From sales, after the visit to the car maker.

They need a radio interference suppressor for a large saloon: two noise suppression capacitors and a connector on one bracket, fixed beside the radio. Alternator whine and ignition ticks reach the radio through its two 12 V supply lines. They take 50,000 a year and expect to pay no more than €4 each.

**Electrical.** Each line carries 5 A and sees surges to 100 V. From line to car body they want under 10 ohms at 10 kHz and under 1 ohm at 1 MHz.

**Car side, fixed.** Three tapped M6 bosses, 14 mm across, stand 12 mm off a panel with their faces in one plane. From the first, the second is 43.5 mm back and 14.5 mm down, the third 82.5 mm back and 47 mm down. A flange 56.5 mm forward of the first has a slot to hook that end into. It is 12 mm high, centred 5.5 mm above the first bolt, and runs from 4.8 to 9.8 mm behind the boss faces.

**Harness plug, measured from a sample; no drawing yet.** The nose is 16 x 14 mm, with a groove in one side and a latch below. Four sockets take 2.3 x 0.64 mm blades, 6 mm apart across and 6.4 mm in height, centred 1.55 mm above the nose's middle. It is pushed on forwards, with up to 40 N.

**Room at the first boss.** 80 mm out from the boss faces, 30 mm above the bolt, 15 mm below, 60 mm forward. Mass up to 120 g.

**Surroundings.** Dry cabin, -40 to +85 °C. An 8 mm loom comes up behind the unit, 32 mm back from the first bolt, and bends over its upper edge. An aerial lead lies on top, 35 mm out. Neither may chafe or rattle.

**Our side.** As usual we turn, mould, press, weld, wind, solder and encapsulate in house. We buy castings, extrusions, springs, rubber, cable, plating, fasteners, electronic parts and cut sheet.

The designer's answer:

"Forward" means toward the slot, "out" means away from the boss faces.

**What the noise limits ask for**

1. *2.2 µF, 110 V film elements.* At 10 kHz, 1/(2π × 10,000 × 2.2 µF) = 7.2 ohms. A 1 µF element gives 16 ohms and fails. The 110 V rating covers the 100 V surge. I buy bare metallised polyester elements, 13 x 10 x 9 mm. A finished capacitor would cost more and still need a holder and an earth.

2. *The supply runs in and out of each capacitor.* A single branch wire of about 50 mm, with its terminal, adds some 80 nH, or 0.5 ohm at 1 MHz. That is half the allowance. Instead a blue wire brings the supply to the live lead and a black one takes it on, so their inductance is outside the earth path. Wire of 1.25 mm² loses 5² × 0.0138 = 0.34 W per metre at 5 A.

**Fitting three blocks beside one boss**

3. *A row on an arm.* The arm's top lies 15.5 mm above the first bolt. Capacitors 17 mm high standing on it would reach 32.5 mm, over the 30 mm limit. A 17 mm connector hung below the capacitors would reach 18.5 mm under the bolt, over the 15 mm limit. So two cases hang in front of the arm and the connector hangs under its outer end. The arm ends 68.5 mm out.

4. *Connector fixed to the arm.* A loose connector on its wires saves a clip, but takes two hands to mate and can rattle.

5. *Case mouths and wire face level.* Both lie 31 mm forward of the bolt, which leaves 29 mm for the wire loops.

**A thin plate that follows the bosses**

6. *One stamping in 1.2 mm DC01 steel, zinc plated.* Behind the arm the plate falls at 40 degrees, the line from the second bolt to the third. Unbroken rims 3.3 mm deep make the 20 mm strip about five times as stiff as flat sheet. A flat 2 mm bracket would weigh about 80 g instead of 54 g and put the assembly over 120 g.

7. *A stepped leg.* It steps toward the panel so that the inner face of its 11 mm tongue lies 5 mm behind the boss faces, 0.2 mm inside the slot's near edge. The bent tip leads it in.

8. *The arm stands over the first bolt.* The plug's push then enters the plate beside a fixing. At the relief by the arm's root, 40 N × 54 mm over a section 20.4 x 1.2 mm gives 26 MPa. The push acts 11.6 mm below the sheet, which adds about 47 MPa of shear in twist. A 2 mm lip stiffens the back edge.

9. *A dent in the root bend.* Someone will press on the arm. At 20 N on the clip a flat root would see 20 × 55 / 4.9 = 225 MPa, more than soft sheet can be relied on to bear. The 1 mm deep dent adds section there.

**Earthing and sealing in one joint**

10. *Earth tab, 1 mm steel, tinned.* An M5 screw clamps it on the arm. Its 4 mm step stands 0.5 mm before the arm's front edge, so it turns less than 5 degrees during tightening, play in its hole included. A forked lug takes the element's earth lead.

11. *Weld nuts.* The sheet is only 1.5 thread pitches thick. A DIN 928 nut gives 4.2 mm, over five pitches.

12. *Case in flame-retardant PBT-GF30, moulded round the tab.* A slot for the tab would leak liquid resin. The cup is 21 x 17 x 17 mm with 1 mm walls. One mould serves both positions, and a bad capacitor is scrapped alone. Epoxy covers the lug by 1.5 mm and takes the pull of the wires.

**A connector that snaps twice**

13. *PA6 housing with its clip moulded on.* The €4 price decides this: no screws and no separate clip. Two wings pass an 8.2 mm hole and catch by 0.5 mm a side. Leaves below take up play, and a rib in a slot stops the housing turning. Rails limit how far it tips under the plug's push.

14. *Bought crimp terminals.* Reeled 2.3 x 0.64 mm blades stand 7.8 mm into the hood. A moulded lance holds each: 2.4 × 0.8 mm × 45 MPa = 86 N, or 70 N with the terminal lifted by its 0.15 mm of play. That takes a window edge as high as the barb; on the bare edge of 0.3 mm strip it is about 32 N.

**Where cables touch**

15. *Two foam pads, 2 mm thick.* One folds over the plate's rim under the loom. Its flap is 10 mm wide and slants with the loom down the panel side of the plate, 1 mm clear of the second boss. Cut square to the rim, a 22 mm flap would lose the loom 13 mm down, and a wider one would lie under that boss. The other pad, 29.5 x 21 mm, is cut from stock tape and runs along the aerial lead. It covers the outer screw and the arm's lip, and ends 4 mm past the lip. Laid across the lead, it would leave the lip bare, only 1 mm below the foam's top.

**Making, at 50,000 a year**

- Bracket: progressive die for blank and lip, form die for the rest, nuts welded on, then zinc. It asks for one thickness and rounded knees in the rims.
- Earth tab: progressive die, tumbled, tinned. It asks for a flat between the bends of the step.
- Case: insert moulding with a slide. It asks for an open cup and 0.6 degree draft.
- Housing: moulding with cores from both ends, parted through the clip. Lances and wings must be free along the pull.
- Edge pad: steel-rule die from adhesive-backed foam.
- Bought: elements, terminals, wire, resin, screws, nuts, tape, zinc and tin plating.

**Assembly**

1. Crimp the terminals on the wires.
2. Solder one blue and one black wire to each live lead, in the open.
3. Seat each element in its case and solder the earth lead in the fork.
4. Pour the epoxy with the mouth up, cure, and test.
5. Click the terminals into the housing and tug each.
6. Screw both tabs to the arm.
7. Press the connector up through the arm.
8. Stick on the pads and check pin order and earth continuity.

**Check against the brief**

- 10 ohms at 10 kHz: met by calculation, 7.2 ohms. An element 10% low that loses another 5% at -40 °C gives 7.2 / (0.9 × 0.95) = 8.5 ohms, so the elements are ordered to ±10%. At ±20% it would be 7.2 / (0.8 × 0.95) = 9.5 ohms, with little to spare.
- 1 ohm at 1 MHz: to be tested. The outer capacitor has about 100 mm of path to the bolt. At 1 nH per mm that is 0.63 ohm, less 0.07 for the capacitor, so about 0.55.
- 5 A: to be tested for warming. 100 V surges: met by the 110 V rating.
- Bosses and slot: met at nominal sizes, with 6.6 mm holes and 0.5 mm above and below the tongue. The 0.2 mm to the slot's near edge is thin and has to be held in the form die. The slot's own tolerance, still to be asked for, could use it up.
- Plug: to be tested. The hood clears the measured nose by about 0.1 mm a side at its floor, but key, latch and blade grid need the plug's drawing before the mould is cut.
- 40 N push: to be tested. The edge of the relief beside the lip is expected to yield locally. The set this leaves at the connector isn't worked out yet; if it matters, the relief's 1.1 mm radius must grow.
- Room: met. 68.5 of 80 mm out, 23.7 of 30 mm above the bolt, 9.3 of 15 mm below it (11.1 mm at the arm's back edge), about 53 of 60 mm forward at the wire loops. Only the tongue reaches further, through the slot and behind the boss faces.
- 120 g: met by estimate, about 100 g.
- -40 to +85 °C: to be tested. The lances hold only about half as much when hot.
- Chafing and rattle: to be tested at both pads and at the outer case's mouth. The edge pad's flap lies 25.6 to 35.5 mm behind the first bolt, so the loom's middle, at 32 mm, has at least 3.5 mm of foam on each side down to the lower rim. The arm's lip is 2 + 1.2 = 3.2 mm high at the back, and the 4 mm of foam past it covers that when the aerial lead sags and bends it down. In front the lead crosses the outer case, whose mouth edge has no foam. It lies 3 mm below the foam's top and 18.5 mm ahead of the pad, so a lead that sags by about 9 degrees there would touch it. The car maker must tell us the lead's run before release; if it can sag that far, the mouth's edge needs foam too.
- €4: not costed. That has to be done, tools included, before any tool is ordered. The moulded-on clip, the shared case and the bare elements serve it.

Trade-offs I accept, except the one marked open:

- The arm is no handle; 30 N square to it at the clip is expected to leave about 0.2 mm of set.
- The terminals have no second lock. This one stays open: hot, a lance on a bare strip edge holds only about 16 N, so the terminal chosen must have the high window edge, and the car maker has yet to say whether he wants a lock.
- The connector is unsealed, which suits only a dry cabin.
- The bolt under the arm has 48 mm of room before the hood, so it needs a short socket and a ratchet.
- The mould has narrow shut-offs beside the lances, which will need care.

design.py (build123d, millimetres) builds the pieces and their assembly, and ends with product, the parts list, where each made piece names the folder of its shop programs. Its other words: bodies: what moves as one, the first standing still; joins: how the copies of a body hold; cables: drawn only; order: each copy with the way it comes from, and how far; stands: false if it is held, hung or bolted down; mounted: what a wall, door or bench holds; part_of: the larger machine; in_place: wound, tied or threaded where it sits; yearly: how many are made in a year; spec: the ratings, loads, sizes and flows of such a product.

FILE: design.py
"""Two radio noise suppression capacitors and their connector on a stamped bracket."""
from math import cos, isclose, radians, sin, tan

from build123d import *


# Bracket. x = 0 is the plate's outer face, y = 0 the arm's front edge, z = 0 the arm's top.
SHEET, BEND_R = 1.2, 0.8
FOLD = SHEET + BEND_R
PLATE_Y, RIM, LOW_GAP = -24.5, 3.3, 1
PLATE_W, FLARE = 20, 8  # the lower edge falls away under the arm
SLOPE, NOSE_SLOPE = 40, 15
TOP_RUNS = [(57, 0), (101, SLOPE), (12, NOSE_SLOPE)]  # length and fall of each stretch of the edge
LOW_RUNS = [(61, FLARE), (69, SLOPE), (16, NOSE_SLOPE)]
TOP_RADII, LOW_RADII = (6, 40), (25, 40)  # of the knee and of the curve into the nose
NOSE_L, NOSE_R = 16, 3
ARM_L, ARM_W, ARM_R, NOTCH_R = 68.5, 23.5, 2.5, 1.5
LIP_H, LIP_GAP, LIP_R = 2, 5.5, 1
KEY_X, KEY_D, KEY_L, KEY_W = -59.5, 8.2, 16.5, 3.5
ROW_Y, SCREW_X, PITCH = 10.5, -14.3, 24
DENT_W, DENT_H, DENT_ANGLE = 10, 1, 55  # a dent stiffens the arm's root bend
DENT_L = 8  # it runs out under the tab
# Three M6 bolts hold the plate's outer face on bosses of the car; the one under the arm takes the plug's push
BOLT_D, BOLTS = 6.6, [(ROW_Y, -15.5), (54, -30), (93, -62.5)]
SCREW_XS = [SCREW_X, SCREW_X - PITCH]  # the second screw lies under the pad
THREAD, THREAD_PITCH, SCREW_HOLE = 5, 0.8, 6
STEP_X, STEP_AT = 4.5, -26
LEG_PATH = [(-SHEET / 2, PLATE_Y), (-SHEET / 2, STEP_AT), (STEP_X, STEP_AT), (STEP_X, -37), (5.6, -42.5), (5.6, -51.5), (8.5, -56.5)]
TONGUE_W, TONGUE_R, SHOULDER_Y, SHOULDER_L = 11, 3, -43, 2.5  # the tongue hooks into a slot of the car
BEAD_L, BEAD_W, BEAD_H = 9.5, 4, 0.8  # a bead runs along the leg into its step

# Earth tab
TAB_T, TAB_R, TAB_W, TAB_DROP, TAB_HOLE = 1, 0.5, 20.5, 4, 5.5
TAB_L = 14  # from the screw to the case
TAIL_W, TAIL_L, TAIL_R, TAIL_HOLE, TAIL_PITCH = 16, 4.5, 0.5, 1.5, 8  # the case is moulded round the tail and through its holes
LUG_X, LUG_W, LUG_L, FORK_W, FORK_L = 4, 4, 15.2, 1, 1.5  # a forked solder lug reaches to the case's mouth
STEP_Y = -ROW_Y - TAB_R - TAB_T / 2
TAB_PATH = [(TAB_W / 2, TAB_T / 2), (STEP_Y, TAB_T / 2), (STEP_Y, TAB_T / 2 - TAB_DROP), (-TAB_L - LUG_L, TAB_T / 2 - TAB_DROP)]

# Capacitor. The origin is the middle of the case's closed end.
CASE_W, CASE_H, CASE_L, CASE_R = 21, 17, 17, 0.4
CASE_WALL, CASE_FLOOR, SLEEVE = 1, 1.2, 0.8
DRAFT, ROOT_R = 0.6, 0.3
RESIN_SINK, MENISCUS_D, MENISCUS_H = 0.3, 3.4, 0.5  # the resin creeps up each wire
ROLL_L, ROLL_H, ROLL_T, ROLL_Z = 13, 10, 9, -1.8  # wound film element
SEAT_T, SEAT_L, SEAT_H, SEAT_PLAY, SEAT_LEAD = 0.8, 7.5, 0.5, 0.1, 2  # four ribs seat the element
ROLL_Y = -CASE_FLOOR - SEAT_H - ROLL_T / 2
LEAD_D, LEAD_Y, LEAD_Z = 0.8, -13, 1.7  # the leads leave the roll above and below the ribs
LEAD_X = (ROLL_L + LEAD_D) / 2
TAIL_Z = CASE_H / 2 - TAB_DROP  # underside of the tail
WIRE_D, WIRE_ZS = 2, (3.5, -1.5)

# Terminal: a reeled male crimp terminal of the 090 series, blade 2.3 x 0.64. The origin is the wire end of its underside.
BLADE_W, BLADE_T, BLADE_L, BLADE_Z = 2.3, 0.64, 9.5, 2.05
TIP_W, TIP_T, TIP_L = 1.2, 0.2, 1.2  # the tip is coined to a wedge
BOX_W, BOX_H, BOX_Y, SHOULDER = 3.4, 2.7, 8, 20  # the folded box guides it in its cavity
STRIP_T, SPINE_W = 0.3, 1.6
# Crimps on the insulation and on a core of 1.25 mm2: place, length, width, height and corner radius
BARRELS = [(0, 2.2, 2.6, 2.6, 1.1), (3.2, 3.2, 2.2, 1.5, 0.6)]

# Connector housing. The origin is the middle of the wire face.
BODY_W, BODY_H, BODY_L, BODY_R = 13.3, 14.5, 22, 0.6
# The hood takes the harness's plug with four 090 sockets; its sizes are no catalogue's, and must be checked against that plug
HOOD_W, HOOD_H, HOOD_L, HOOD_WALL = 19, 17, 18, 1.2
HOUSING_Y, CLIP_X, STAND_OFF = -20.5, -1, 2.5
CLIP_Y = ROW_Y - HOUSING_Y
CLIP_Z = HOOD_H / 2 + STAND_OFF + SHEET  # level of the arm's top
RAIL_X, RAIL_W, RAIL_GAP = 8, 1, 0.5  # rails stop the clip past its click, with room for the folded wings to swing out
LEAF_X, LEAF_KNEE, LEAF_T, LEAF_GAP, PRELOAD = 6.6, 4.4, 0.75, 1, 0.25  # two leaves press on the arm's underside
RIB_T, RIB_L, RIB_H, RIB_R = 2.3, 16.2, 1.5, 0.9
FOOT_W, FOOT_Z = KEY_W - 0.1, -0.5  # the rib's foot fills the slot below the arm's top
HEAD_H, HEAD_D, HEAD_L = 8.2, 6.4, 6.5
WING_D, WING_ROOT, WING_LAND = 9.2, 6.3, 0.7
WING_T, WING_TOE, WING_PLAY = 1.1, 0.9, 0.1  # toes centre the clip; the ledges bear on the arm's top
CATCH_W, CATCH_L, CATCH_H = 3, 4, 1.2  # ramp for the plug's latch
WAY_X, WAY_Z, WAY_DROP = 6, 6.4, 0.5
WAYS = [(i * WAY_X / 2, k * WAY_Z / 2 - WAY_DROP) for i in (-1, 1) for k in (1, -1)]
WAY_L, WAY_PLAY, END_PLAY, FUNNEL, FUNNEL_L = 21.7, 0.15, 0.2, 0.35, 0.6
WAY_W, WAY_H = BOX_W + WAY_PLAY, BOX_H + WAY_PLAY
LANCE_W, LANCE_GAP, LANCE_ROOT, LANCE_TIP = 2.6, 0.8, 9.5, 19
LANCE_FOOT, LANCE_CHIN = 1.5, 0.7  # depth of its underside at the root and at the tip
LANCE_Z = (LANCE_ROOT - WAY_L) * tan(radians(DRAFT))  # the cavity's floor at the lance's root
POCKET_H, POCKET_L, POCKET_Z = 1, 7, -1.7  # cores out the wall under each cavity
BARB_H, BARB_L, BARB_LAND = 0.8, 6, 0.8
TERMINAL_Y = WAY_L - END_PLAY - SHOULDER

# Screw
SCREW_AF, SCREW_HEAD, SCREW_TURN, CROWN_D = 8, 3.5, 20, 7.6
SCREW_L, SCREW_POINT = 8, 0.5
DISH_D, DISH_H, CROSS_L, CROSS_W, CROSS_H, CROSS_ANGLE = 6.6, 0.4, 5.2, 1.2, 2.4, 55

# Square weld nut, DIN 928 M5
NUT_AF, NUT_H = 9, 4.2

# Foam pads
FOAM = 2
PAD_L, PAD_W, PAD_X, PAD_Y = 29.5, 21, -36, -2  # it runs along the aerial lead, from the tab's step to past the arm's lip
PATCH_D, DRAPE_D = 8.4, 19.5
WRAP_AT, WRAP_L, WRAP_OUT, WRAP_IN, WRAP_ANGLE = 2, 22, 18, 1, 180  # the flap is stuck flat on the plate and doesn't bulge
FLAP_AT, FLAP_L = 3.5, 13  # along the rim; the flap slants down with the loom, beside the second boss

TILT = 22

STANDING, HANGING = (Align.CENTER, Align.CENTER, Align.MIN), (Align.CENTER, Align.CENTER, Align.MAX)


def falling(angle):
    return Vector(0, cos(radians(angle)), -sin(radians(angle)))


def walk(start, runs):
    """Corners (y, z) of an edge that goes on by runs of length and fall."""
    points = [start]
    for length, fall in runs:
        end = Vector(0, *points[-1]) + falling(fall) * length
        points.append((end.Y, end.Z))
    return points


TOP_EDGE = walk((PLATE_Y, -FOLD), TOP_RUNS)
LOW_EDGE = walk((PLATE_Y + LOW_GAP, FOLD - PLATE_W), LOW_RUNS)
NOSE = walk(LOW_EDGE[-1], [(NOSE_L, NOSE_SLOPE)])[-1]


def bent_section(plane, points, thickness, radius):
    """Section of a sheet whose middle runs through the points."""
    with BuildSketch(plane) as section:
        with BuildLine():
            FilletPolyline(*points, radius=radius + thickness / 2)
        trace(line_width=thickness)
    return section.sketch


def symmetric(half):
    """Outline from its right half."""
    return half + [(-x, y) for x, y in half[::-1]]


def across(y):
    """Sketch plane at y with axes x and z; it faces -y."""
    return Plane.XZ.offset(-y)


def dent(inset):
    """What the dent displaces at the outer face (inset 0) or at the inner face (inset SHEET)."""
    floor, high = -DENT_H - inset, 1.5 * DENT_H
    with BuildPart() as dent:
        with BuildLine(across(ROW_Y)) as path:
            FilletPolyline((-2 * DENT_L, floor), (floor, floor), (floor, -2 * DENT_L), radius=FOLD - inset)
        with BuildSketch(Plane(path.line @ 0, x_dir=(0, 1, 0), z_dir=(1, 0, 0))):
            half = DENT_W / 2 + inset * tan(radians(DENT_ANGLE / 2))
            Polygon(*symmetric([(half, 0), (half + high / tan(radians(DENT_ANGLE)), high)]), align=None)
        sweep(path=path.line)
        split(bisect_by=Plane((-DENT_L, 0, 0), z_dir=(1, 0, 1)).offset(-inset))
    return dent.part


def bead(inset):
    """What the leg's bead displaces at the outer or at the inner face."""
    with BuildPart() as bead:
        with BuildSketch(Plane.YZ.offset(STEP_X + SHEET / 2 - inset)):
            with Locations((STEP_AT, -PLATE_W / 2)):
                SlotOverall(2 * BEAD_L, BEAD_W)
        extrude(amount=-BEAD_H, taper=45)
        split(bisect_by=across(STEP_AT + SHEET / 2 - inset))
    return bead.part


def make_bracket():
    mid, leg_w = SHEET / 2, PLATE_W - 2 * FOLD
    with BuildPart() as leg:
        extrude(bent_section(Plane.XY.offset(-FOLD), LEG_PATH, SHEET, BEND_R), leg_w, dir=(0, 0, -1))
        with BuildSketch(Plane.YZ.shift_origin((0, 0, -PLATE_W / 2))):
            half = [(PLATE_Y, leg_w / 2), (SHOULDER_Y, leg_w / 2), (SHOULDER_Y - SHOULDER_L, TONGUE_W / 2), (LEG_PATH[-1][1] - SHEET, TONGUE_W / 2)]
            Polygon(*half, *[(y, -z) for y, z in half[::-1]], align=None)
        extrude(amount=PLATE_W, both=True, mode=Mode.INTERSECT)
        fillet(leg.edges().filter_by(lambda e: isclose(e.length, SHEET)).group_by(Axis.Y)[0], TONGUE_R)
    with BuildPart() as bracket:
        with BuildSketch(Plane.YZ):
            with BuildLine():
                top = FilletPolyline(*TOP_EDGE, radius=TOP_RADII)
                low = FilletPolyline(*LOW_EDGE, radius=LOW_RADII)
                FilletPolyline(LOW_EDGE[-1], NOSE, TOP_EDGE[-1], radius=NOSE_R)
                Polyline(TOP_EDGE[0], (PLATE_Y, FOLD - PLATE_W), LOW_EDGE[0])
            make_face()
            with Locations(*BOLTS):
                Circle(BOLT_D / 2, mode=Mode.SUBTRACT)
        extrude(amount=-SHEET)
        add(leg.part)
        # an unbroken rim along each edge
        for edge, side in ((Plane.YZ * top, 1), (Plane.YZ * low, -1)):
            plane, rise = Plane(edge @ 0, x_dir=(-1, 0, 0), z_dir=edge % 0), side * (FOLD - mid)
            sweep(bent_section(plane, [(mid, -side * mid), (mid, rise), (RIM, rise)], SHEET, BEND_R), edge)
        # arm, with the keyed hole for the connector's clip
        with BuildSketch() as arm:
            with Locations((-ARM_L, 0)):
                Rectangle(ARM_L - RIM, ARM_W - FOLD, align=Align.MIN)
            fillet(arm.vertices().sort_by_distance((-ARM_L, 0))[0], ARM_R)
            with Locations((KEY_X, ROW_Y)):
                Circle(KEY_D / 2, mode=Mode.SUBTRACT)
                SlotOverall(KEY_L, KEY_W, rotation=90, mode=Mode.SUBTRACT)
            with Locations((-(RIM + LIP_GAP) / 2, ARM_W - FOLD)):  # round relief between lip and rim
                Circle((LIP_GAP - RIM) / 2, mode=Mode.SUBTRACT)
        extrude(amount=-SHEET)
        fillet(bracket.edges().filter_by(Axis.Z).sort_by_distance((-RIM, 0, -mid))[0], NOTCH_R)
        lip = [(ARM_W - FOLD - mid, -mid), (ARM_W - mid, -mid), (ARM_W - mid, LIP_H)]
        extrude(bent_section(Plane.YZ.offset(-ARM_L), lip, SHEET, BEND_R), ARM_L - LIP_GAP, dir=(1, 0, 0))
        fillet(bracket.edges().filter_by(Axis.Y).group_by(Axis.Z)[-1], LIP_R)
        add([dent(SHEET), bead(SHEET)])
        add([dent(0), bead(0)], mode=Mode.SUBTRACT)
        with Locations(*[(x, ROW_Y) for x in SCREW_XS]):
            Hole(SCREW_HOLE / 2, SHEET)
    return bracket.part


def make_earth_tab():
    with BuildPart() as tab:
        extrude(bent_section(Plane.YZ, TAB_PATH, TAB_T, TAB_R), TAB_W, both=True)
        with BuildSketch() as plan:
            Circle(TAB_W / 2)
            Rectangle(TAB_W, TAB_L, align=(Align.CENTER, Align.MAX))
            Rectangle(TAIL_W, TAB_L + TAIL_L, align=(Align.CENTER, Align.MAX))
            with Locations((LUG_X, 0)):
                Rectangle(LUG_W, TAB_L + LUG_L, align=(Align.CENTER, Align.MAX))
            fillet(plan.vertices().group_by(Axis.Y)[1], TAIL_R)
            Circle(TAB_HOLE / 2, mode=Mode.SUBTRACT)
            with Locations((LUG_X, -TAB_L - LUG_L)):
                SlotOverall(2 * FORK_L, FORK_W, rotation=90, mode=Mode.SUBTRACT)
            with Locations((0, -TAB_L - TAIL_L / 2)), GridLocations(TAIL_PITCH, 0, 2, 1):
                Circle(TAIL_HOLE / 2, mode=Mode.SUBTRACT)
        extrude(amount=2 * TAB_DROP, both=True, mode=Mode.INTERSECT)
    return tab.part


def tab_in_case():
    return Pos(0, TAB_L, CASE_H / 2) * make_earth_tab()


def case_room():
    with BuildPart() as ribs:
        with BuildSketch(across(-SEAT_L)):
            with Locations((0, ROLL_Z)):
                Rectangle(CASE_W, SEAT_T)
                Rectangle(SEAT_T, CASE_W)
        extrude(amount=-SEAT_L, taper=-DRAFT)
        with BuildSketch(across(-CASE_FLOOR - SEAT_H)):
            with Locations((0, ROLL_Z)):
                Rectangle(ROLL_L + 2 * SEAT_PLAY, ROLL_H + 2 * SEAT_PLAY)
        extrude(amount=SEAT_L, taper=-SEAT_LEAD, mode=Mode.SUBTRACT)
    with BuildPart() as room:
        with BuildSketch(across(-CASE_L)):
            RectangleRounded(CASE_W - 2 * CASE_WALL, CASE_H - 2 * CASE_WALL, CASE_WALL / 2 + CASE_R)
        extrude(amount=CASE_FLOOR - CASE_L, taper=DRAFT)
        fillet(room.edges().group_by(Axis.Y)[-1], ROOT_R)
        add(ribs.part, mode=Mode.SUBTRACT)
        # a sleeve encloses the tail, and keeps earthed metal from the element's live end
        with BuildSketch(across(-TAIL_L - SLEEVE)):
            with Locations((0, TAIL_Z + TAB_T / 2)):
                Rectangle(CASE_W, TAB_T + 2 * SLEEVE)
        extrude(amount=-TAIL_L - SLEEVE, taper=-DRAFT, mode=Mode.SUBTRACT)
    return room.part


def cup():
    with BuildPart() as cup:
        with BuildSketch(across(-CASE_L)):
            RectangleRounded(CASE_W, CASE_H, CASE_R)
        extrude(amount=-CASE_L, taper=DRAFT)
        add(case_room(), mode=Mode.SUBTRACT)
    return cup.part


def make_case():
    """It is moulded round the tab's tail, so no resin can run out."""
    with BuildPart() as case:
        add(cup())
        add(tab_in_case(), mode=Mode.SUBTRACT)
    return case.part


def make_element():
    """Flattened film roll: the live lead takes both wires, the earth lead stands in the fork of the tab's lug."""
    start_x, fork_y = LEAD_X - LEAD_D, FORK_L - LUG_L - FORK_W / 2
    low, high = ROLL_Z - LEAD_Z, ROLL_Z + LEAD_Z
    live = [(-start_x, ROLL_Y, low), (-LEAD_X, LEAD_Y, low), (-LEAD_X, LEAD_Y, WIRE_ZS[0] + LEAD_D)]
    earth = [(start_x, ROLL_Y, high), (LEAD_X, LEAD_Y, high), (LUG_X, fork_y, high), (LUG_X, fork_y, TAIL_Z + TAB_T + LEAD_D)]
    with BuildPart() as element:
        with BuildSketch(Plane.YZ):
            with Locations((ROLL_Y, ROLL_Z)):
                SlotOverall(ROLL_H, ROLL_T, rotation=90)
        extrude(amount=ROLL_L / 2, both=True)
        for points in (live, earth):
            with BuildLine() as lead:
                FilletPolyline(*points, radius=LEAD_D)
            with BuildSketch(Plane(lead.line @ 0, z_dir=lead.line % 0)):
                Circle(LEAD_D / 2)
            sweep(path=lead.line)
    return element.part


def make_potting():
    top = RESIN_SINK - CASE_L
    with BuildPart() as resin:
        add(case_room())
        split(bisect_by=across(top), keep=Keep.BOTTOM)
        with Locations(across(top)), Locations(*[(-LEAD_X, z) for z in WIRE_ZS]):
            Cone(MENISCUS_D / 2, MENISCUS_D / 2 - MENISCUS_H, MENISCUS_H, align=STANDING)
        with BuildSketch(across(LEAD_Y)):
            with Locations(*[(-LEAD_X, z) for z in WIRE_ZS]):
                Circle(WIRE_D / 2)
        extrude(amount=CASE_L, mode=Mode.SUBTRACT)
        add([make_element(), tab_in_case()], mode=Mode.SUBTRACT)
    return resin.part


def blade_slot():
    """Funnel and slot that guide a blade through the front wall of its cavity."""
    with BuildPart() as slot:
        for y, flare in ((WAY_L, FUNNEL), (WAY_L + FUNNEL_L, 0), (BODY_L + HOOD_WALL, 0)):
            with BuildSketch(across(y)):
                with Locations((0, BLADE_Z)):
                    Rectangle(BLADE_W + WAY_PLAY + 2 * flare, BLADE_T + WAY_PLAY + 2 * flare)
        loft(ruled=True)
    return slot.part


def terminal_way():
    """One terminal's cavity, open to the wire face; z = 0 is its floor."""
    with BuildPart() as way:
        with BuildSketch(across(WAY_L)):
            Rectangle(WAY_W, WAY_H, align=(Align.CENTER, Align.MIN))
        extrude(amount=WAY_L, taper=-DRAFT)
        add(blade_slot())
    return way.part


def lance_room():
    """Room round one lance, open to the hood below the blade."""
    with BuildPart() as room:
        with BuildSketch(across(LANCE_ROOT)):
            with Locations((0, BARB_H)):
                Rectangle(LANCE_W + 2 * LANCE_GAP, BARB_H + LANCE_FOOT + LANCE_GAP, align=(Align.CENTER, Align.MAX))
        extrude(amount=LANCE_ROOT - BODY_L - HOOD_WALL, taper=-DRAFT)
    return room.part


def lance():
    """Strut that rises from the floor of a cavity; its barb stands in the terminal's window."""
    ramp = LANCE_TIP - BARB_L
    with BuildPart() as finger:
        with BuildSketch(Plane.YZ):
            Polygon((LANCE_ROOT, LANCE_Z), (LANCE_ROOT, -LANCE_FOOT), (ramp, ROOT_R / 2 - LANCE_FOOT), (LANCE_TIP, -LANCE_CHIN),
                    (LANCE_TIP, BARB_H), (LANCE_TIP - BARB_LAND, BARB_H), (ramp, 0), align=None)
        extrude(amount=LANCE_W, both=True)
        with BuildSketch(across(LANCE_ROOT)):
            Rectangle(LANCE_W, 2 * WAY_H)
        extrude(amount=LANCE_ROOT - LANCE_TIP, taper=DRAFT, mode=Mode.INTERSECT)
    return finger.part

def anchor_clip():
    """Two wings hang from the head of a rib that keys into the slot; z = 0 is the arm's top."""
    base, neck_r = -SHEET - STAND_OFF - HOOD_WALL / 2, KEY_D / 2 - WING_PLAY
    with BuildPart() as rib:
        with BuildSketch(across(0)):
            with Locations((0, base)):
                Rectangle(RIB_T, HEAD_H - base, align=(Align.CENTER, Align.MIN))
        extrude(amount=RIB_L / 2, both=True, taper=DRAFT)
        with BuildSketch(Plane.YZ):
            Polygon(*symmetric([(RIB_L / 2, base), (RIB_L / 2, RIB_H), (HEAD_L / 2 - WING_T / 2, HEAD_H - WING_T)]), align=None)
        extrude(amount=RIB_T, both=True, mode=Mode.INTERSECT)
        ends = rib.edges().filter_by(lambda e: e.length > RIB_T).group_by(Axis.Y)
        fillet(ends[0] + ends[-1], RIB_R)
    with BuildPart() as foot:
        with BuildSketch(across(0)):
            Polygon(*symmetric([(FOOT_W / 2, base), (FOOT_W / 2, FOOT_Z), (RIB_T / 2 - ROOT_R, ROOT_R)]), align=None)
        extrude(amount=KEY_L / 2, both=True, taper=DRAFT)
        with BuildSketch():  # it ends flush with the rib, which leads it into the slot
            SlotOverall(RIB_L, KEY_W, rotation=90)
        extrude(amount=HEAD_H, both=True, mode=Mode.INTERSECT)
    with BuildPart() as clip:
        with BuildSketch(Plane.XZ):
            with BuildLine():
                Polyline((0, HEAD_H), (0, -WING_TOE), (neck_r, -WING_TOE), (neck_r, 0), (WING_D / 2, 0),
                         (WING_D / 2, WING_LAND), (HEAD_D / 2, WING_ROOT))
                TangentArc((0, HEAD_H), (HEAD_D / 2, WING_ROOT), tangent=(1, 0))
            make_face()
        revolve(axis=Axis.Z)
        with BuildSketch():  # round lobes pass the hole with no more bend than their catch
            SlotOverall(WING_D + 2 * WING_PLAY, HEAD_L)
        extrude(amount=2 * HEAD_H, both=True, mode=Mode.INTERSECT)
        with BuildSketch(Plane.XZ):
            Polygon(*symmetric([(neck_r - WING_T, -SHEET), (neck_r - WING_T, RIB_H), (HEAD_D / 2 - WING_T, WING_ROOT)]), align=None)
        extrude(amount=HEAD_L, both=True, mode=Mode.SUBTRACT)
        add([rib.part, foot.part])
        # the leaves stand as moulded; the arm bends them down by the preload
        low, tip = LEAF_GAP - SHEET - STAND_OFF, PRELOAD - SHEET
        with BuildSketch(across(0)):
            Polygon(*symmetric([(LEAF_KNEE + ROOT_R, low), (LEAF_X, tip - LEAF_T), (LEAF_X, tip), (LEAF_X - ROOT_R, tip), (LEAF_KNEE, low + LEAF_T)]), align=None)
        extrude(amount=(KEY_L - KEY_W) / 2, both=True, taper=DRAFT)
    return clip.part


def hood_room():
    with BuildPart() as room:
        with BuildSketch(across(BODY_L + HOOD_L)):
            RectangleRounded(HOOD_W - 2 * HOOD_WALL, HOOD_H - 2 * HOOD_WALL, BODY_R)
            with Locations((HOOD_WALL - HOOD_W / 2, WAY_Z / 2)):  # a key lets the plug in one way only
                Rectangle(2 * HOOD_WALL, HOOD_WALL, mode=Mode.SUBTRACT)
        extrude(amount=HOOD_L - HOOD_WALL, taper=DRAFT)
        fillet(room.edges().group_by(Axis.Y)[0], ROOT_R)
    return room.part

def make_housing():
    with BuildPart() as housing:
        with BuildSketch(across(BODY_L)):
            RectangleRounded(BODY_W, BODY_H, BODY_R)
        extrude(amount=BODY_L, taper=DRAFT)
        for end in (BODY_L, BODY_L + HOOD_L):
            with BuildSketch(across(CLIP_Y)):
                RectangleRounded(HOOD_W, HOOD_H, HOOD_WALL + BODY_R)
            extrude(amount=CLIP_Y - end, taper=DRAFT)
        fillet(housing.faces().filter_by(Axis.Y).sort_by(Axis.Y)[1].inner_wires()[0].edges(), 2 * ROOT_R)
        with BuildSketch(across(CLIP_Y)):
            with Locations(*[(CLIP_X + side * RAIL_X, CLIP_Z - SHEET - RAIL_GAP) for side in (-1, 1)]):
                Rectangle(RAIL_W, STAND_OFF + 2 * HOOD_WALL, align=(Align.CENTER, Align.MAX))
        extrude(amount=HOOD_L / 2, both=True, taper=DRAFT)
        add(Pos(CLIP_X, CLIP_Y, CLIP_Z) * anchor_clip())
        with BuildSketch(Plane.YZ):
            with Locations((CLIP_Y, -HOOD_H / 2)):
                Polygon((0, HOOD_WALL / 2), (0, -CATCH_H), (CATCH_L, HOOD_WALL / 2), align=None)
        extrude(amount=CATCH_W / 2, both=True)
        add(hood_room(), mode=Mode.SUBTRACT)
        with Locations(*[(x, 0, z) for x, z in WAYS]):
            add(terminal_way(), mode=Mode.SUBTRACT)
            add(lance_room(), mode=Mode.SUBTRACT)
            add(lance())
        with BuildSketch(across(0)):
            with Locations(*[(x, z + POCKET_Z) for x, z in WAYS]):
                RectangleRounded(WAY_W, POCKET_H, ROOT_R)
        extrude(amount=-POCKET_L, taper=DRAFT, mode=Mode.SUBTRACT)
    return housing.part


def make_terminal():
    """As crimped on its wire. The box is drawn solid but for the lance's window"""
    tip = SHOULDER + BLADE_L
    with BuildPart() as terminal:
        with Locations((0, SHOULDER, 0)):
            Box(BOX_W, SHOULDER - BOX_Y, BOX_H, align=(Align.CENTER, Align.MAX, Align.MIN))
        fillet(terminal.edges().filter_by(Axis.Y), STRIP_T / 2)
        with Locations((0, LANCE_TIP + END_PLAY - TERMINAL_Y, 0)):
            Box(BOX_W - 2 * STRIP_T, BARB_L + 2 * END_PLAY, BARB_H + WAY_PLAY, align=(Align.CENTER, Align.MAX, Align.MIN), mode=Mode.SUBTRACT)
        Box(SPINE_W, BOX_Y, 2 * STRIP_T, align=(Align.CENTER, Align.MIN, Align.MIN))
        for y, length, width, height, radius in BARRELS:
            for wall, mode in ((0, Mode.ADD), (STRIP_T, Mode.SUBTRACT)):
                with BuildSketch(across(y)):
                    with Locations((0, height / 2)):
                        RectangleRounded(width - 2 * wall, height - 2 * wall, radius - wall)
                extrude(amount=-length, mode=mode)
        for y, width, height in ((SHOULDER, BLADE_W, BLADE_T), (tip - TIP_L, BLADE_W, BLADE_T), (tip, TIP_W, TIP_T)):
            with BuildSketch(across(y)):
                with Locations((0, BLADE_Z)):
                    Rectangle(width, height)
        loft(ruled=True)
    return terminal.part


def make_weld_nut():
    """It hangs from z = 0, with its projections melted down."""
    with BuildPart() as nut:
        Box(NUT_AF, NUT_AF, NUT_H, align=HANGING)
        Hole(THREAD / 2, NUT_H)
    return nut.part


def make_screw():
    with BuildPart() as screw:
        with BuildSketch():
            RegularPolygon(SCREW_AF / 2, 6, major_radius=False, rotation=SCREW_TURN)
        extrude(amount=SCREW_HEAD)
        Cone(CROWN_D / 2 + SCREW_HEAD, CROWN_D / 2, SCREW_HEAD, align=STANDING, mode=Mode.INTERSECT)
        Cylinder(THREAD / 2, SCREW_L, align=HANGING)
        chamfer(screw.edges().sort_by(Axis.Z)[0], SCREW_POINT)
        with Locations((0, 0, SCREW_HEAD)):
            Hole(DISH_D / 2, DISH_H)
        for plane in (Plane.XZ, Plane.YZ):
            with BuildSketch(plane):
                with Locations((0, SCREW_HEAD)):
                    Trapezoid(CROSS_L, CROSS_H, CROSS_ANGLE, rotation=180, align=(Align.CENTER, Align.MIN))
            extrude(amount=CROSS_W / 2, both=True, mode=Mode.SUBTRACT)
    return screw.part


def make_arm_pad():
    """Flat foam tape, draped over the head of the screw and the arm's lip; the origin is under that head."""
    middle, rise = PAD_X - SCREW_XS[1], LIP_H - TAB_T
    climb, lip, end = TAB_W / 2, ARM_W - SHEET - ROW_Y, PAD_Y + PAD_L - ROW_Y
    with BuildPart() as pad:
        with BuildSketch(Plane.XZ):
            with BuildLine():
                for z in (0, FOAM):
                    Line((0, SCREW_HEAD + z), (PATCH_D / 2, SCREW_HEAD + z))
                    TangentArc((DRAPE_D / 2, z), (PATCH_D / 2, SCREW_HEAD + z), tangent=(-1, 0))
                    Line((DRAPE_D / 2, z), (PAD_L, z))
                Line((0, SCREW_HEAD), (0, SCREW_HEAD + FOAM))
                Line((PAD_L, 0), (PAD_L, FOAM))
            make_face()
        revolve(axis=Axis.Z)
        with Locations((middle, PAD_Y - ROW_Y)):
            Box(PAD_W, climb + ROW_Y - PAD_Y, PAD_L, align=(Align.CENTER, Align.MIN, Align.CENTER), mode=Mode.INTERSECT)
        # behind the tab it climbs onto the lip and runs on past it
        with BuildSketch(Plane.YZ.offset(middle)):
            Polygon((climb, 0), (lip, rise), (end, rise), (end, rise + FOAM), (lip, rise + FOAM), (climb, FOAM), align=None)
        extrude(amount=PAD_W / 2, both=True)
    return pad.part


def make_edge_pad():
    """Foam folded over the rim; the origin is the centre of the rim's bend."""
    r = FOLD + FOAM / 2
    with BuildPart() as pad:
        with BuildSketch(Plane.XZ):
            with BuildLine():
                Line((-r, -WRAP_IN), (-r, 0))
                fold = CenterArc((0, 0), r, 180, -WRAP_ANGLE)
                PolarLine(fold @ 1, WRAP_IN, 90 - WRAP_ANGLE)
            trace(line_width=FOAM)
        extrude(amount=WRAP_L, dir=(0, 1, 0))
        with BuildSketch(Plane.YZ.offset(FOLD)):  # flap under the loom
            slant = (WRAP_OUT - WRAP_IN) * tan(radians(SLOPE))
            Polygon((FLAP_AT, -WRAP_IN), (FLAP_AT + slant, -WRAP_OUT), (FLAP_AT + FLAP_L + slant, -WRAP_OUT), (FLAP_AT + FLAP_L, -WRAP_IN), align=None)
        extrude(amount=FOAM)
    return pad.part


def pose():
    lean = Rot(TILT, 0, 0)
    return Pos(0, 0, -(lean * make_bracket()).bounding_box().min.Z) * lean


POSE = pose()
TABS = [POSE * Pos(x, ROW_Y, 0) for x in SCREW_XS]
CASES = [tab * Pos(0, -TAB_L, -CASE_H / 2) for tab in TABS]
HOUSING = POSE * Pos(KEY_X - CLIP_X, HOUSING_Y, -CLIP_Z)
TERMINALS = [HOUSING * Pos(x, TERMINAL_Y, z) for x, z in WAYS]
KNEE = POSE * Pos(0, *TOP_EDGE[1]) * Rot(-SLOPE, 0, 0)


def spot(place, *point):
    return list((place * Pos(*point)).position)


def way(place, *direction):
    return list((place * Pos(*direction)).position - place.position)


# Each supply line runs in on a blue wire and out on a black one. Both are soldered to the live lead of one
# element, whose other lead is earthed through the tab, which its screw clamps on the bracket
BLUE, BLACK = "#2c5f94", "#1c1c1e"
# case, level of the exit, terminal, colour, and the points of the loop
WIRES = [(1, 0, 0, BLUE, [(-42.5, -28, -4.5), (-41.5, -35, -4.5), (-46.5, -41, -5.5), (-57, -37.5, -6.5), (-63.5, -28.5, -8)]),
         (1, 1, 1, BLACK, [(-40.5, -29.5, -9), (-38, -36.5, -8), (-42.5, -41, -9.5), (-53.5, -37, -12), (-61, -28, -14)]),
         (0, 0, 2, BLUE, [(-23, -29, -6), (-29, -35.5, -9), (-38.5, -38, -11.5), (-49, -32.5, -10.5), (-55, -26.5, -9)]),
         (0, 1, 3, BLACK, [(-22.5, -31, -11.5), (-28, -37.5, -13.5), (-39.5, -38.5, -15.5), (-51, -33, -15.5), (-56, -26.5, -14.5)])]


def wire(case, level, terminal, colour, loop):
    out, back = way(POSE, 0, -1, 0), way(POSE, 0, 1, 0)
    start = [["frame", spot(CASES[case], -LEAD_X, y, WIRE_ZS[level]), out] for y in (LEAD_Y, -CASE_L - MENISCUS_H)]
    end = [["frame", spot(TERMINALS[terminal], 0, y, BARRELS[0][3] / 2), back] for y in (-TERMINAL_Y, sum(BARRELS[1][:2]))]
    return {"d": WIRE_D, "finish": f"{colour} plastic", "through": start + [["frame", spot(POSE, *p)] for p in loop] + end}


if __name__ == "__main__":
    tab, case, element, potting = make_earth_tab(), make_case(), make_element(), make_potting()
    screw, nut, terminal = make_screw(), make_weld_nut(), make_terminal()
    assembly = Compound(children=[
        POSE * make_bracket(),  # Bracket-1
        *[place * Pos(0, 0, -SHEET) * nut for place in TABS],  # Weld nut
        *[place * tab for place in TABS],  # Earth tab
        *[place * case for place in CASES],  # Case
        *[place * element for place in CASES],  # Capacitor element
        *[place * potting for place in CASES],  # Potting
        *[place * Pos(0, 0, TAB_T) * screw for place in TABS],  # Screw
        HOUSING * make_housing(),  # Connector housing-1
        *[place * terminal for place in TERMINALS],  # Terminal
        TABS[1] * Pos(0, 0, TAB_T) * make_arm_pad(),  # Arm pad-1
        KNEE * Pos(-FOLD, WRAP_AT, 0) * make_edge_pad(),  # Edge pad-1
    ])

UP, BELOW, FRONT = way(POSE, 0, 0, 1), way(POSE, 0, 0, -1), way(POSE, 0, -1, 0)
product = {
    "name": "Car radio noise suppression capacitors on a bracket",
    "yearly": 50000,
    "pieces": {
        "Bracket": {"folder": "bracket", "material": "steel DC01", "finish": "zinc steel"},
        "Earth tab": {"folder": "earth_tab", "material": "steel DC01", "finish": "tin"},
        "Case": {"folder": "case", "material": "PBT-GF30 V0", "finish": "#4c4c53 plastic"},
        "Connector housing": {"folder": "housing", "material": "PA6", "finish": "#e6e4de plastic"},
        "Terminal": {"bought": "male crimp terminal of the 090 series, blade 2.3 x 0.64, for 1.25 mm2, tinned brass, on a reel",
                     "material": "brass", "finish": "tin", "grams": 0.5},
        "Arm pad": {"bought": "self-adhesive polyurethane foam tape 21 x 2, cut to length", "material": "foam", "finish": "#463b2c foam"},
        "Edge pad": {"folder": "edge_pad", "material": "foam", "finish": "#463b2c foam"},
        # Only the element's leads are tinned; its roll is bare film with sprayed zinc ends
        "Capacitor element": {"bought": "metallised polyester film capacitor element 2.2 uF +-10%, 110 V DC, two tinned copper leads", "finish": "tin", "grams": 2},
        "Potting": {"bought": "flame-retardant epoxy potting resin", "material": "epoxy resin", "finish": "#1d1d1f plastic", "grams": 4.5},
        "Screw": {"bought": "hexagon head screw with cross recess M5 x 8, zinc plated, with thread-locking patch",
                  "material": "steel", "finish": "zinc steel",
                  "threads": [{"male": True, "d": THREAD, "pitch": THREAD_PITCH, "from": [0, 0, 0], "to": [0, 0, -SCREW_L]}]},
        "Weld nut": {"bought": "square weld nut M5, DIN 928, unplated", "material": "steel", "finish": "zinc steel",  # plated with the bracket
                     "threads": [{"male": False, "d": THREAD, "pitch": THREAD_PITCH, "from": [0, 0, 0], "to": [0, 0, -NUT_H]}]},
    },
    "bodies": {"frame": ["Bracket-1"]},
    "joins": [*[[f"Weld nut-{n}", "Bracket-1", "weld"] for n in (1, 2)],  # projection welds
              *[[f"Case-{n}", f"Earth tab-{n}", "overmould"] for n in (1, 2)],
              *[[f"Capacitor element-{n}", f"Earth tab-{n}", "solder"] for n in (1, 2)],  # soft solder, on the fork at the case's mouth
              # The resin is no glue line: it is cast round these pieces and the wires, and bonds as it cures
              *[[f"Potting-{n}", f"{piece}-{n}", "glue"] for n in (1, 2) for piece in ("Case", "Earth tab", "Capacitor element")],
              *[[f"Terminal-{n}", "Connector housing-1", "snap"] for n in (1, 2, 3, 4)],
              ["Connector housing-1", "Bracket-1", "snap"],
              # Both pads are self-adhesive; the arm pad also sticks to the screw's head and, beside the tab, to the arm
              ["Arm pad-1", "Earth tab-2", "glue"], ["Arm pad-1", "Bracket-1", "glue"], ["Edge pad-1", "Bracket-1", "glue"]],
    # Each wire is stripped at both ends, soldered to the live lead and crimped in its terminal; here it has one diameter
    "cables": [wire(*row) for row in WIRES],
    # The wires are crimped, then hooked round the live lead and soldered in the open, before the element goes into its case;
    # they tie the three groups together
    "order": [
        *[{"group": f"capacitor {n}", "steps": [
            {"put": [f"Earth tab-{n}"]},
            {"put": [f"Case-{n}"], "from": FRONT, "travel": 20},  # it is moulded round the tab, not pushed on
            {"put": [f"Capacitor element-{n}"], "from": FRONT, "travel": 20},
            {"put": [f"Potting-{n}"], "in_place": "poured"}]} for n in (1, 2)],
        {"group": "connector", "steps": [
            {"put": ["Connector housing-1"]},
            {"put": [f"Terminal-{n}" for n in (1, 2, 3, 4)], "from": FRONT, "travel": 35}]},
        {"put": ["Bracket-1"]},
        {"put": ["Weld nut-1", "Weld nut-2"], "from": BELOW, "travel": 25},
        {"put": ["@capacitor 1"], "from": UP, "travel": 25},
        {"put": ["@capacitor 2"], "from": UP, "travel": 25},
        {"put": ["Screw-1", "Screw-2"], "from": UP, "travel": 12},
        {"put": ["@connector"], "from": BELOW, "travel": 15},
        {"put": ["Arm pad-1"], "from": UP, "travel": 10},
        {"put": ["Edge pad-1"], "from": way(KNEE, 0, 0, 1), "travel": 25}],
    "stands": False,
    "mounted": ["Bracket-1"],
    "part_of": "car radio",  # it is bolted to the car beside the radio, in the radio's supply
    "spec": {"volts": 12, "use": "vehicle", "celsius": [-40, 85],
             "loads": [{"on": "Connector housing-1", "newtons": 40, "way": FRONT}]},  # the harness plug is pushed home
}
